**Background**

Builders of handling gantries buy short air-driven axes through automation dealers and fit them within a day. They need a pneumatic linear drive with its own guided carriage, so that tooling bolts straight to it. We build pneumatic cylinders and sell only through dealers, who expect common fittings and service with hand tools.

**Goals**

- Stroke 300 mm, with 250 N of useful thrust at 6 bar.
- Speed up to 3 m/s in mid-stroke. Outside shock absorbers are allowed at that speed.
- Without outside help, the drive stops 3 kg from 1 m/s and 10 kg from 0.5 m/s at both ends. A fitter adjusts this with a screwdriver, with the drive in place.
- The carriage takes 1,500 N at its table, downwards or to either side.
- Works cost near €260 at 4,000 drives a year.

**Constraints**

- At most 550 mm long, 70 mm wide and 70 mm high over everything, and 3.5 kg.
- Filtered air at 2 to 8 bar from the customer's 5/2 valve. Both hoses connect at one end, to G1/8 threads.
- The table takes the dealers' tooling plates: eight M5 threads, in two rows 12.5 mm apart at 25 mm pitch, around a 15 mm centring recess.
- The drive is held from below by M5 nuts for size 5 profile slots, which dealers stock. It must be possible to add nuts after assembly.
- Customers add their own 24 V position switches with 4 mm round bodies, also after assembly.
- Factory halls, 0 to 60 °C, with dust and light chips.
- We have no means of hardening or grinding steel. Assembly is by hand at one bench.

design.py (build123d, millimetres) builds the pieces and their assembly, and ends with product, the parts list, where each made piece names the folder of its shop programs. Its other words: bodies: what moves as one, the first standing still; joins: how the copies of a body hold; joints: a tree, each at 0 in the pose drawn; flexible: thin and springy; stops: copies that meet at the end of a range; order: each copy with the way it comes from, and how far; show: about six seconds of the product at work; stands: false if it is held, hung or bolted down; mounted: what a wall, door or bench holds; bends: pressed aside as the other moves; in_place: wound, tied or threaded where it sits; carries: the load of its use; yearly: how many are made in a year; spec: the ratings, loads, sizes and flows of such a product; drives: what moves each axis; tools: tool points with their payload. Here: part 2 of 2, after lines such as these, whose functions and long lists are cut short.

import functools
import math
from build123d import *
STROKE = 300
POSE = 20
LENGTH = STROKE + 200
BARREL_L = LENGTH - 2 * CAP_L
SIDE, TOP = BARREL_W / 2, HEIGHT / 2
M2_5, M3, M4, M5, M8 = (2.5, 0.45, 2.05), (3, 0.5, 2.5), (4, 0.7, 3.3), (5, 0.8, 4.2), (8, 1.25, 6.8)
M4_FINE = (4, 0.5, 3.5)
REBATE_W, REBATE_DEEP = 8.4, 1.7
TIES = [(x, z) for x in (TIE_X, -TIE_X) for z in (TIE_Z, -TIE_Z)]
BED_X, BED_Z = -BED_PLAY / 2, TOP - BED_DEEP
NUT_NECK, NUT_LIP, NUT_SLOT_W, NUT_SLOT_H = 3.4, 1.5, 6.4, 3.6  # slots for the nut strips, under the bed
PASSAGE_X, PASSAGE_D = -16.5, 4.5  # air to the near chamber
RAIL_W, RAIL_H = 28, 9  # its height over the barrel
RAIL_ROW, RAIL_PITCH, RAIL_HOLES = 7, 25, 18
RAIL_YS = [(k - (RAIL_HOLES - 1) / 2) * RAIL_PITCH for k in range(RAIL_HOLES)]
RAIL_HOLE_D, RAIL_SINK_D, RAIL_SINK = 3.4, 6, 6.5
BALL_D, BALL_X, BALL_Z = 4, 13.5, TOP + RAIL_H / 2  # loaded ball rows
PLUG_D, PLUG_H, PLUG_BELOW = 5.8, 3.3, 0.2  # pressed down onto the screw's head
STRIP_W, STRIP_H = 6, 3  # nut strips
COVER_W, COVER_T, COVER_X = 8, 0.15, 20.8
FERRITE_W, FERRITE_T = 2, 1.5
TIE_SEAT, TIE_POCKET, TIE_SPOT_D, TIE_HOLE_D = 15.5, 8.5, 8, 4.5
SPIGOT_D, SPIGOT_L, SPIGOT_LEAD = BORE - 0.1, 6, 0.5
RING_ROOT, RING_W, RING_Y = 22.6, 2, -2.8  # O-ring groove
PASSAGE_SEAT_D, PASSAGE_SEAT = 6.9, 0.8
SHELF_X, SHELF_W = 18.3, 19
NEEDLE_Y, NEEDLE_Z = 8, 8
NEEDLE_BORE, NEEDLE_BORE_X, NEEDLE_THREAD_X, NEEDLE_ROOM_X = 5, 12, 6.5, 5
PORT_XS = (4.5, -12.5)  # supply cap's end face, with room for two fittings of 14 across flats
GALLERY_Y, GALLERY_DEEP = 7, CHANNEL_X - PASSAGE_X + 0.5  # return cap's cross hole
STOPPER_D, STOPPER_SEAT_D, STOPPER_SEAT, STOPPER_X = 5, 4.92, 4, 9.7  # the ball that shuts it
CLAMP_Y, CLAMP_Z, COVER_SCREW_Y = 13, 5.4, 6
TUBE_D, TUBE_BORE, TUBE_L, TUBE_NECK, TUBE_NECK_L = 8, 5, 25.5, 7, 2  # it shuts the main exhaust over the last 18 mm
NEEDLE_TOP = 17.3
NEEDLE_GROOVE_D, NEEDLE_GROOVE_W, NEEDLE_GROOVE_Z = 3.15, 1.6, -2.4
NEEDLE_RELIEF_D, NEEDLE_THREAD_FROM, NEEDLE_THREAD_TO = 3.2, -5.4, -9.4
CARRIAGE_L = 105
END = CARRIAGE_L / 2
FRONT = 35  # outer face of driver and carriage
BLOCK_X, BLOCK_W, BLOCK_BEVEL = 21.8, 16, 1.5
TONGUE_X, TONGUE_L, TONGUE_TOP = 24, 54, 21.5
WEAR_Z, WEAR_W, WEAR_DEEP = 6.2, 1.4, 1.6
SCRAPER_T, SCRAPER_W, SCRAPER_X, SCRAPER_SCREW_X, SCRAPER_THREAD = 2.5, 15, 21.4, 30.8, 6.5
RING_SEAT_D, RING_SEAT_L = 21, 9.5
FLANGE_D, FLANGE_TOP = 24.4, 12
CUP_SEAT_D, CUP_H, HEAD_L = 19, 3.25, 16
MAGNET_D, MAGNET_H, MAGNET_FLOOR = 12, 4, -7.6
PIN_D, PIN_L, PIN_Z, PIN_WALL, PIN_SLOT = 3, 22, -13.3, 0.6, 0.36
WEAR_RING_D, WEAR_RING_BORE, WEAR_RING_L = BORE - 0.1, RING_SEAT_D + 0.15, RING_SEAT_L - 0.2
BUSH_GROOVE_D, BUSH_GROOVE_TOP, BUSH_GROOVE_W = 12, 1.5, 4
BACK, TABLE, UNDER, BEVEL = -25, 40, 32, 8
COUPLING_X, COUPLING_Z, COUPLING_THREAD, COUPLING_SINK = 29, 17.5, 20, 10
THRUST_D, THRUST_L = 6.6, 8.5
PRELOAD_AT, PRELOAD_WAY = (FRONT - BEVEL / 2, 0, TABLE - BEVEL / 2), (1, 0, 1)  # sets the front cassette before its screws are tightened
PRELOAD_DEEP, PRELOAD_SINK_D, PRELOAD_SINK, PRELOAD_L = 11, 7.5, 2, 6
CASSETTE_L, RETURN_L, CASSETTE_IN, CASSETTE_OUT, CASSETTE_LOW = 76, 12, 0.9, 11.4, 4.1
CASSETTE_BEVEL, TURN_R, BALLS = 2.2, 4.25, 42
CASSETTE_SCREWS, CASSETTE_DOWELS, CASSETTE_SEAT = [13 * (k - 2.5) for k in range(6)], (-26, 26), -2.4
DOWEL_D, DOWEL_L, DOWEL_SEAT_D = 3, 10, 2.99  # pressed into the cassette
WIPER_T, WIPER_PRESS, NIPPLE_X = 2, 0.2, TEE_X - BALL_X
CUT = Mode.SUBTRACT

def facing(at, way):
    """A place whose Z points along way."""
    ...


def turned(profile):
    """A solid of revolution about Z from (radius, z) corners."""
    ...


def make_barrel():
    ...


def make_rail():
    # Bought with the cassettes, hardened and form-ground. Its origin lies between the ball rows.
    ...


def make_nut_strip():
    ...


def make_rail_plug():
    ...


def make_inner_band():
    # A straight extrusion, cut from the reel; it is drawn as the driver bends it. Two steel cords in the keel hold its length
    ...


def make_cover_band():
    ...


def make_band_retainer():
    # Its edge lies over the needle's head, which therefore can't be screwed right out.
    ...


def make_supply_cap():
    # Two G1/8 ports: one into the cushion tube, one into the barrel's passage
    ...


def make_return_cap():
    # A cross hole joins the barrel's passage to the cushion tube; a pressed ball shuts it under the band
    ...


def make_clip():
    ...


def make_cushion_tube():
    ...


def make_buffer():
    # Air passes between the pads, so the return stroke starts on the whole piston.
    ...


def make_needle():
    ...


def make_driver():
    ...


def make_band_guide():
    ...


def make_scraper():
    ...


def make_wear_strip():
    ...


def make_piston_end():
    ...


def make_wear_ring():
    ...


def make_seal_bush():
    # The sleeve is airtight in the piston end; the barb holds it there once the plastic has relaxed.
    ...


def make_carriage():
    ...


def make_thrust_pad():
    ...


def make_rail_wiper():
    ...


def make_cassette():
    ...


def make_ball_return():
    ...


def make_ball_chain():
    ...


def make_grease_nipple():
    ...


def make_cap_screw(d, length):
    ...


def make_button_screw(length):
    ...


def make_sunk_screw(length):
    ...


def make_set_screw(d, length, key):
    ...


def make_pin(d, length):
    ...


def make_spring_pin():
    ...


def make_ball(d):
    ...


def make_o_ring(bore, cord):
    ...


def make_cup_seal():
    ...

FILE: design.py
def make_cushion_seal():
    # It floats in its groove. Trapped air presses its flat back tight; incoming air lifts it onto its feet and passes round it.
    a, b, h, foot = TUBE_D / 2, BUSH_GROOVE_D / 2, BUSH_GROOVE_W - 0.5, 0.7
    with BuildPart() as seal:
        add(turned([(a + 0.6, 0), (b - 0.6, 0), (b - 0.6, h - foot), (a - 0.15, h - foot)]))
        with BuildSketch():
            for angle in (0, 90):
                Rectangle(3 * b, 3, rotation=angle)
            Circle(b, mode=Mode.INTERSECT)
            Circle(b - 1.2, mode=CUT)
        extrude(amount=h)
    return seal.part


def make_magnet_strip():
    with BuildPart() as ferrite:
        Box(FERRITE_T, BARREL_L, FERRITE_W)
    return ferrite.part


if __name__ == "__main__":
    axis = Pos(0, 0, TOP)
    over = Rot(X=180)
    outward = Rot(X=-90)  # a round piece's Z along +Y
    inward = Rot(X=90)
    sideways = Plane.YZ.location
    rail = axis * Pos(0, 0, BALL_Z)
    rail_holes = [rail * Pos(x, y, RAIL_H / 2) for x in (RAIL_ROW, -RAIL_ROW) for y in RAIL_YS]
    caps = [axis * turn * Pos(0, BARREL_L / 2, 0) for turn in (Rot(), over)]
    slide = axis * Pos(0, POSE, 0)
    ends = [slide, slide * over]
    heads = [end * Pos(0, END, 0) * outward for end in ends]
    rows = [slide * Rot(Z=angle) * Pos(BALL_X, 0, BALL_Z) for angle in (0, 180)]
    returns = [row * turn * Pos(0, CASSETTE_L / 2, 0) * outward for row in rows for turn in (Rot(), over)]
    needles = [cap * Pos(NEEDLE_TOP, NEEDLE_Y, NEEDLE_Z) * sideways for cap in caps]
    preload_reach = (PRELOAD_AT[0] + PRELOAD_AT[2] - (BALL_X + CASSETTE_OUT + UNDER - CASSETTE_BEVEL)) / math.sqrt(2)

    nut_strip, rail_plug, rail_screw, magnet_strip = make_nut_strip(), make_rail_plug(), make_cap_screw(3, 8), make_magnet_strip()
    tube, buffer, needle, clip = make_cushion_tube(), make_buffer(), make_needle(), make_clip()
    spigot_ring, passage_ring, needle_ring = make_o_ring(22, 1.5), make_o_ring(5, 1), make_o_ring(3, 1.2)
    cap_screw, retainer, retainer_screw, cover_screw = make_cap_screw(4, 25), make_band_retainer(), make_cap_screw(2.5, 8), make_button_screw(4)
    guide, scraper, scraper_screw, wear_strip = make_band_guide(), make_scraper(), make_sunk_screw(8), make_wear_strip()
    piston_end, wear_ring, bush, cup_seal = make_piston_end(), make_wear_ring(), make_seal_bush(), make_cup_seal()
    cushion_seal, magnet, pin, dowel = make_cushion_seal(), make_pin(MAGNET_D, MAGNET_H), make_spring_pin(), make_pin(DOWEL_D, DOWEL_L)
    cassette, ball_return, ball_chain, cassette_screw = make_cassette(), make_ball_return(), make_ball_chain(), make_button_screw(12)
    wiper, nipple, thrust_pad, coupling_screw = make_rail_wiper(), make_grease_nipple(), make_thrust_pad(), make_set_screw(8, 16, 4)

    assembly = Compound(children=[
        axis * make_barrel(),  # Barrel-1
        rail * make_rail(),  # Rail-1
        *[axis * Pos(x, 0, BED_Z - NUT_LIP - STRIP_H / 2) * nut_strip for x in (RAIL_ROW, -RAIL_ROW)],  # Nut strip
        *[hole * Pos(0, 0, -RAIL_SINK) * rail_screw for hole in rail_holes],  # Rail screw
        *[hole * Pos(0, 0, -PLUG_BELOW) * rail_plug for hole in rail_holes],  # Rail plug
        *[axis * Pos(COVER_X - FERRITE_T / 2, 0, way * (REBATE_W - FERRITE_W) / 2) * magnet_strip for way in (1, -1)],  # Magnet strip
        axis * make_inner_band(),  # Inner band-1
        axis * make_cover_band(),  # Cover band-1
        caps[0] * make_supply_cap(),  # Supply cap-1
        caps[1] * make_return_cap(),  # Return cap-1
        caps[1] * Pos(STOPPER_X, GALLERY_Y, 0) * make_ball(STOPPER_D),  # Sealing ball-1
        *[cap * Pos(x, TIE_SEAT, z) * outward * cap_screw for cap in caps for x, z in TIES],  # Cap screw
        *[cap * Pos(0, -SPIGOT_L, 0) * inward * tube for cap in caps],  # Cushion tube
        *[cap * Pos(0, -SPIGOT_L, 0) * inward * buffer for cap in caps],  # Buffer
        *[cap * Pos(0, RING_Y, 0) * inward * spigot_ring for cap in caps],  # Spigot O-ring
        *[cap * Pos(PASSAGE_X, PASSAGE_SEAT / 2, 0) * inward * passage_ring for cap in caps],  # Passage O-ring
        *[place * needle for place in needles],  # Needle
        *[place * Pos(0, 0, NEEDLE_GROOVE_Z) * needle_ring for place in needles],  # Needle O-ring
        *[cap * Pos(SHELF_X, 0, 0) * sideways * retainer for cap in caps],  # Band retainer
        *[cap * Pos(COVER_X, CLAMP_Y, z) * sideways * retainer_screw for cap in caps for z in (CLAMP_Z, -CLAMP_Z)],  # Retainer screw
        *[cap * Pos(COVER_X + COVER_T, COVER_SCREW_Y, 0) * sideways * cover_screw for cap in caps],  # Cover screw
        *[cap * clip for cap in caps],  # Clip
        slide * make_driver(),  # Driver-1
        *[end * guide for end in ends],  # Band guide
        *[slide * Pos(BLOCK_X + WEAR_DEEP, 0, z) * wear_strip for z in (WEAR_Z, -WEAR_Z)],  # Wear strip
        *[end * Pos(0, END, 0) * scraper for end in ends],  # Scraper
        *[head * Pos(SCRAPER_SCREW_X, 0, SCRAPER_T) * scraper_screw for head in heads],  # Scraper screw
        *[head * piston_end for head in heads],  # Piston end
        *[head * Pos(0, 0, (RING_SEAT_L - WEAR_RING_L) / 2) * wear_ring for head in heads],  # Wear ring
        *[head * Pos(0, 0, FLANGE_TOP) * cup_seal for head in heads],  # Cup seal
        *[head * Pos(0, 0, HEAD_L) * bush for head in heads],  # Seal bush
        *[head * Pos(0, 0, HEAD_L + BUSH_GROOVE_TOP - BUSH_GROOVE_W) * cushion_seal for head in heads],  # Cushion seal
        *[head * Pos(0, 0, MAGNET_FLOOR - MAGNET_H) * magnet for head in heads],  # Sensor magnet
        *[end * Pos(0, END + PIN_Z, -PIN_L / 2) * pin for end in ends],  # Piston pin
        slide * make_carriage(),  # Carriage-1
        *[row * cassette for row in rows],  # Cassette
        *[row * Pos(TURN_R, 0, 0) * ball_chain for row in rows],  # Ball chain
        *[place * ball_return for place in returns],  # Ball return
        *[place * Pos(0, 0, RETURN_L) * wiper for place in returns],  # Rail wiper
        *[place * Pos(NIPPLE_X, 0, RETURN_L + WIPER_T - WIPER_PRESS) * nipple for place in returns],  # Grease nipple
        *[row * Pos(TURN_R, y, CASSETTE_SEAT) * over * cassette_screw for row in rows for y in CASSETTE_SCREWS],  # Cassette screw
        *[rows[1] * Pos(TURN_R, y, -0.5) * dowel for y in CASSETTE_DOWELS],  # Cassette dowel
        slide * facing(PRELOAD_AT, PRELOAD_WAY) * Pos(0, 0, PRELOAD_L - preload_reach) * make_set_screw(5, PRELOAD_L, 2.5),  # Preload screw-1
        *[slide * facing((COUPLING_X, way * TONGUE_L / 2, COUPLING_Z), (0, way, 0)) * thrust_pad for way in (1, -1)],  # Thrust pad
        *[slide * facing((COUPLING_X, way * (TONGUE_L / 2 + THRUST_L + 16), COUPLING_Z), (0, way, 0)) * coupling_screw for way in (1, -1)],  # Coupling screw
    ])


def copies(name, count, first=1):
    return [f"{name}-{k}" for k in range(first, first + count)]


def put(names, way, travel):
    return {"put": [names] if isinstance(names, str) else names, "from": list(way), "travel": travel}


def thread(size, male, start, stop):
    return {"male": male, "d": size[0], "pitch": size[1], "from": list(start), "to": list(stop)}


def made(folder, material, finish, **more):
    return {"folder": folder, "material": material, "finish": finish, **more}


BOTH = ((1, 1), (2, -1))  # copy number and side of the far and the near end
CASSETTE = "recirculating ball cassette 11 x 9 x 100, 4 mm balls in four-point contact, 6 kN"
NEEDLE_SEAT = [thread(M4_FINE, False, (NEEDLE_BORE_X, NEEDLE_Y, NEEDLE_Z), (NEEDLE_THREAD_X, NEEDLE_Y, NEEDLE_Z))]
MOVING = {"Driver": 1, "Band guide": 2, "Wear strip": 2, "Scraper": 2, "Scraper screw": 2, "Piston end": 2, "Wear ring": 2, "Cup seal": 2,
          "Seal bush": 2, "Cushion seal": 2, "Sensor magnet": 2, "Piston pin": 2, "Carriage": 1, "Cassette": 2, "Ball chain": 2,
          "Ball return": 4, "Rail wiper": 4, "Grease nipple": 4, "Cassette screw": 12, "Cassette dowel": 2, "Preload screw": 1,
          "Thrust pad": 2, "Coupling screw": 2}
SLIDE = [copy for name, count in MOVING.items() for copy in copies(name, count)]
NEAR, FAR = -STROKE / 2 - POSE, STROKE / 2 - POSE


def piston_end_steps(k, way):
    return [
        {"group": f"bush {k}", "steps": [{"put": [f"Seal bush-{k}"]}, put(f"Cushion seal-{k}", (0, way, 0), 10)]},
        {"group": f"piston end {k}", "steps": [
            {"put": [f"Piston end-{k}"]},
            put(f"Cup seal-{k}", (0, way, 0), 10),
            put(f"@bush {k}", (0, way, 0), 12),
            put([f"Wear ring-{k}", f"Sensor magnet-{k}"], (0, -way, 0), 30)]}]


def cap_steps(k, way):
    return [
        {"group": f"needle {k}", "steps": [{"put": [f"Needle-{k}"]}, put(f"Needle O-ring-{k}", (1, 0, 0), 6)]},
        {"group": f"cap {k}", "steps": [
            {"put": ["Supply cap-1" if way > 0 else "Return cap-1"]},
            put(f"Cushion tube-{k}", (0, -way, 0), 10),
            put(f"Buffer-{k}", (0, -way, 0), 30),
            put([f"Spigot O-ring-{k}", f"Passage O-ring-{k}"], (0, -way, 0), 35),
            put(f"@needle {k}", (1, 0, 0), 25),
            *([] if way > 0 else [put("Sealing ball-1", (1, 0, 0), 20)])]}]


def cassette_parts(k):
    return [f"Cassette-{k}", f"Ball chain-{k}", *copies("Ball return", 2, 2 * k - 1)]


def rail_fixings(name, travel):
    """First those in the open, then those that the slide uncovers when it is pushed along."""
    covered = [abs(y - POSE) < END + RAIL_PITCH / 2 for y in 2 * RAIL_YS]
    free, under = ([copy for copy, hidden in zip(copies(name, 2 * RAIL_HOLES), covered) if hidden == which] for which in (False, True))
    return [put(free, (0, 0, 1), travel), {**put(under, (0, 0, 1), travel), "aside": {copy: [0, -STROKE / 2, 0] for copy in SLIDE if "Scraper" not in copy}}]


product = {
    "name": "Rodless pneumatic linear drive with ball guide, 25 x 300",
    "yearly": 4000,
    "pieces": {
        "Barrel": made("barrel", "aluminium 6063-T6", "anodised aluminium"),
        "Nut strip": made("nut_strip", "mild steel S235", "zinc steel"),
        "Rail plug": made("rail_plug", "acetal (POM)", "black plastic"),
        "Cover band": made("cover_band", "stainless spring steel 301", "stainless steel", flexible=True),
        "Supply cap": made("supply_cap", "aluminium A356", "#c4c5c7 paint", threads=NEEDLE_SEAT),
        "Return cap": made("return_cap", "aluminium A356", "#c4c5c7 paint", threads=NEEDLE_SEAT),
        "Cushion tube": made("cushion_tube", "aluminium 6061-T6", "aluminium"),
        "Buffer": made("buffer", "TPU", "#d9c9a0 plastic"),
        "Needle": made("needle", "brass C360", "brass", threads=[thread(M4_FINE, True, (0, 0, NEEDLE_THREAD_FROM), (0, 0, NEEDLE_THREAD_TO))]),
        "Band retainer": made("band_retainer", "sintered steel", "blackened steel"),
        "Clip": made("clip", "acetal (POM)", "#1478cc plastic"),
        "Driver": made("driver", "aluminium 6061-T6", "anodised aluminium"),
        "Band guide": made("band_guide", "acetal (POM)", "white plastic"),
        "Wear strip": made("wear_strip", "acetal (POM)", "black plastic"),
        "Scraper": made("scraper", "acetal (POM)", "black plastic"),
        "Piston end": made("piston_end", "acetal (POM)", "white plastic"),
        "Wear ring": made("wear_ring", "acetal (POM)", "dark grey plastic"),
        "Seal bush": made("seal_bush", "aluminium 6061-T6", "aluminium"),
        "Carriage": made("carriage", "aluminium 6061-T6", "anodised aluminium"),
        "Rail wiper": made("rail_wiper", "rubber NBR", "black rubber"),
        "Thrust pad": made("thrust_pad", "cold-heading steel C10C", "zinc steel"),
        "Rail screw": {"bought": "ISO4762 M3x8"},
        "Cap screw": {"bought": "ISO4762 M4x25", "finish": "zinc steel"},
        "Retainer screw": {"bought": "ISO4762 M2.5x8"},
        "Cover screw": {"bought": "ISO7380 M3x4"},
        "Scraper screw": {"bought": "ISO10642 M3x8", "finish": "blackened steel"},
        "Cassette screw": {"bought": "ISO7380 M3x12"},
        "Preload screw": {"bought": "ISO4026 M5x6", "finish": "blackened steel"},
        "Coupling screw": {"bought": "ISO4026 M8x16", "finish": "zinc steel"},
        "Piston pin": {"bought": "slotted spring pin ISO 8752 3 x 22, heavy duty, 6.32 kN", "material": "spring steel", "finish": "oiled spring steel",
                       "grams": 0.73, "flexible": True},
        "Cassette dowel": {"bought": "hardened dowel pin 3 m6 x 10, steel, ISO 8734", "material": "hardened steel, 60 HRC", "finish": "ground steel", "grams": 0.55},
        "Spigot O-ring": {"bought": "ORING 22x1.5", "material": "rubber NBR"},
        "Passage O-ring": {"bought": "ORING 5x1", "material": "rubber NBR"},
        "Needle O-ring": {"bought": "ORING 3x1.2", "material": "rubber NBR"},
        "Sensor magnet": {"bought": "MAGNET 12x4"},
        "Magnet strip": {"bought": "bonded ferrite magnet strip 2 x 1.5 x 460", "material": "ferrite", "finish": "black rubber", "grams": 5},
        "Cup seal": {"bought": "pneumatic piston cup seal 25 x 19 x 3.25, polyurethane, 16 bar", "material": "TPU", "finish": "#2a6f62 plastic", "grams": 0.6},
        "Cushion seal": {"bought": "pneumatic cushion seal 8 x 12 x 3.5, nitrile", "material": "rubber NBR", "finish": "black rubber", "grams": 0.2},
        "Sealing ball": {"bought": "BALL 5"},
        "Grease nipple": {"bought": "funnel grease nipple M3", "material": "mild steel S235", "finish": "zinc steel", "grams": 0.5,
                          "threads": [thread(M3, True, (0, 0, 0), (0, 0, -6))]},
        "Inner band": {"bought": "extruded sealing band 7.9 x 4.4 for slotted cylinders, polyurethane 55 Shore D with steel cords, by the metre",
                       "material": "TPU", "finish": "#d9c9a0 plastic", "grams": 9, "flexible": True},
        "Rail": {"bought": "profile rail 28 x 10 x 460 for 4 mm ball cassettes, raceways hardened to 60 HRC and form-ground",
                 "material": "bearing steel 100Cr6", "finish": "blackened steel", "grams": 880},
        "Cassette": {"bought": CASSETTE, "material": "bearing steel 100Cr6", "finish": "blackened steel", "grams": 43},
        "Ball chain": {"bought": CASSETTE, "material": "bearing steel 100Cr6", "finish": "chrome", "grams": 11},
        "Ball return": {"bought": CASSETTE, "material": "PA6-GF30", "finish": "black plastic", "grams": 1.2,
                        "threads": [thread(M3, False, (NIPPLE_X, 0, RETURN_L), (NIPPLE_X, 0, RETURN_L - 4.8))]},
    },
    "bodies": {"frame": ["Barrel-1"], "slide": SLIDE},
    # Rail, cassette, preload, coupling, scraper and band clamp screws take threadlocker; only their threads are listed
    "joins": [
        *[[plug, "Rail-1", "press"] for plug in copies("Rail plug", 2 * RAIL_HOLES)],
        *[join for k, cap in ((1, "Supply cap-1"), (2, "Return cap-1")) for join in (
            [f"Magnet strip-{k}", "Barrel-1", "glue"],
            [f"Cushion tube-{k}", cap, "press"],
            [f"Buffer-{k}", f"Cushion tube-{k}", "snap"],
            [f"Clip-{k}", cap, "snap"],
            [f"Band guide-{k}", "Driver-1", "snap"],
            [f"Seal bush-{k}", f"Piston end-{k}", "press"],
            [f"Seal bush-{k}", f"Piston end-{k}", "snap"],
            [f"Piston pin-{k}", "Driver-1", "press"],
            [f"Piston pin-{k}", f"Piston end-{k}", "press"])],
        *[[dowel, "Cassette-2", "press"] for dowel in copies("Cassette dowel", 2)],
        ["Sealing ball-1", "Return cap-1", "press"],
    ],
    "joints": [{"name": "stroke", "type": "slide", "on": "frame", "moves": "slide", "at": [0, POSE, TOP], "axis": [0, 1, 0], "range": [NEAR, FAR]}],
    "stops": [{"joint": "stroke", "at": FAR, "between": ["Seal bush-1", "Buffer-1"]},
              {"joint": "stroke", "at": NEAR, "between": ["Seal bush-2", "Buffer-2"]}],
    # Both bands stand still. The leading guide parts them; the trailing wear ring and scraper lay them back.
    "bends": [*[["Inner band-1", copy] for name in ("Driver", "Band guide", "Piston end", "Wear ring", "Cup seal", "Seal bush") for copy in copies(name, MOVING[name])],
              *[["Cover band-1", copy] for name in ("Driver", "Band guide", "Scraper") for copy in copies(name, MOVING[name])]],
    # Supply: filtered air at 2 to 8 bar from a 5/2 valve outside, to the supply cap's two ports. There are no electrics.
    # 491 mm2 give 295 N at 6 bar and 393 N at 8 bar; seals, bands and wear rings take about 45 N.
    # The cushions stop 3 kg from 1 m/s or 10 kg from 0.5 m/s; more needs shock absorbers outside. Without air nothing holds the slide.
    "drives": [{"joint": "stroke", "by": ["Barrel-1", "Driver-1"], "rated": 250, "peak": 340, "speed": 3000, "brake": False}],
    "tools": [{"on": "Carriage-1", "at": [0, POSE, TOP + TABLE], "payload_kg": 10}],
    "carries": [{"on": ["Carriage-1"], "newtons": 1500}],
    # It is bolted down by M5 T-slot nuts in the barrel's underside; the full side load takes eight in each slot.
    "stands": False, "mounted": ["Barrel-1"],
    "order": [
        {"put": ["Barrel-1"]},
        put(copies("Magnet strip", 2), (1, 0, 0), 5),
        put(copies("Nut strip", 2), (0, 1, 0), BARREL_L),
        *[step for k, way in BOTH for step in piston_end_steps(k, way)],
        {"group": "piston", "steps": [
            {"put": ["Driver-1"]},
            *[put(f"Band guide-{k}", (0, way, 0), 45) for k, way in BOTH],
            *[put(f"@piston end {k}", (0, way, 0), 20) for k, way in BOTH],
            put(copies("Piston pin", 2), (0, 0, -1), 26),
            put(copies("Wear strip", 2), (0, 1, 0), CARRIAGE_L + 25)]},
        {"put": ["Inner band-1"], "in_place": "threaded"},  # its far end is led through the driver before the piston enters
        put("@piston", (0, 1, 0), STROKE),
        {"group": "back cassette", "steps": [{"put": cassette_parts(2)}, put(copies("Cassette dowel", 2), (0, 0, 1), DOWEL_L)]},
        {"group": "guide", "steps": [
            {"put": ["Carriage-1"]},
            put(cassette_parts(1), (0, 1, 0), CARRIAGE_L + 5),
            put("@back cassette", (0, 0, -1), 35),
            put(["Cassette screw-1", *copies("Cassette screw", 7, 6)], (0, 0, -1), 35),  # the front row's two end screws only snug
            put(["Rail wiper-1", "Rail wiper-4"], (0, 1, 0), 6),
            put(["Rail wiper-2", "Rail wiper-3"], (0, -1, 0), 6),
            put(["Grease nipple-1", "Grease nipple-4"], (0, 1, 0), 10),
            put(["Grease nipple-2", "Grease nipple-3"], (0, -1, 0), 10),
            put("Rail-1", (0, -1, 0), STROKE),
            put("Preload screw-1", PRELOAD_WAY, 12),  # set by drag on the drive's own rail, while the screws below are in the open
            put(copies("Cassette screw", 4, 2), (0, 0, -1), 35)]},
        put("@guide", (0, 0, 1), 40),  # the rail drops into its bed, the carriage's notch over the driver's tongue
        *[put(f"{name}-{k}", (0, way, 0), 45) for name in ("Thrust pad", "Coupling screw") for k, way in BOTH],
        *rail_fixings("Rail screw", 16),
        *rail_fixings("Rail plug", 5),
        *[step for k, way in BOTH for step in (*cap_steps(k, way), put(f"@cap {k}", (0, way, 0), 50),
                                               put(copies("Cap screw", 4, 4 * k - 3), (0, way, 0), 32))],
        put(copies("Band retainer", 2), (1, 0, 0), 15),
        put(copies("Retainer screw", 4), (1, 0, 0), 15),
        {"put": ["Cover band-1"], "in_place": "threaded"},
        put(copies("Cover screw", 2), (1, 0, 0), 12),
        *[{"put": [f"Scraper-{k}"], "path": [[0, 8 * way, 0], [20, 0, 0]]} for k, way in BOTH],
        *[put(f"Scraper screw-{k}", (0, way, 0), 12) for k, way in BOTH],
        put(copies("Clip", 2), (1, 0, 0), 14),
    ],
    "show": [{"move": {"stroke": FAR}, "seconds": 1}, {"move": {"stroke": NEAR}, "seconds": 1.5},
             {"move": {"stroke": FAR}, "seconds": 1.2}, {"move": {"stroke": NEAR}, "seconds": 1.2}, {"move": {"stroke": 0}, "seconds": 1.1}],
    "spec": {
        "size": [FRONT - BACK, LENGTH, TOP + TABLE], "grams": 3100,
        "mates": [["Supply cap-1", "G1/8"]],
        "work": [{"drive": "stroke", "by": "fluid", "out": "stroke", "travel": STROKE, "newtons": 250, "rated": 295}],
        "loads": [{"in": "Barrel-1", "bar": 8}, {"on": "Carriage-1", "newtons": 1500, "way": [1, 0, 0]}],
        "flows": [{"of": "air", "bar": 8, "in": [x, LENGTH / 2 - 3, TOP], "out": [0, way * STROKE / 2, TOP], "bore": 4}
                  for x, way in zip(PORT_XS, (1, -1))],
    },
}
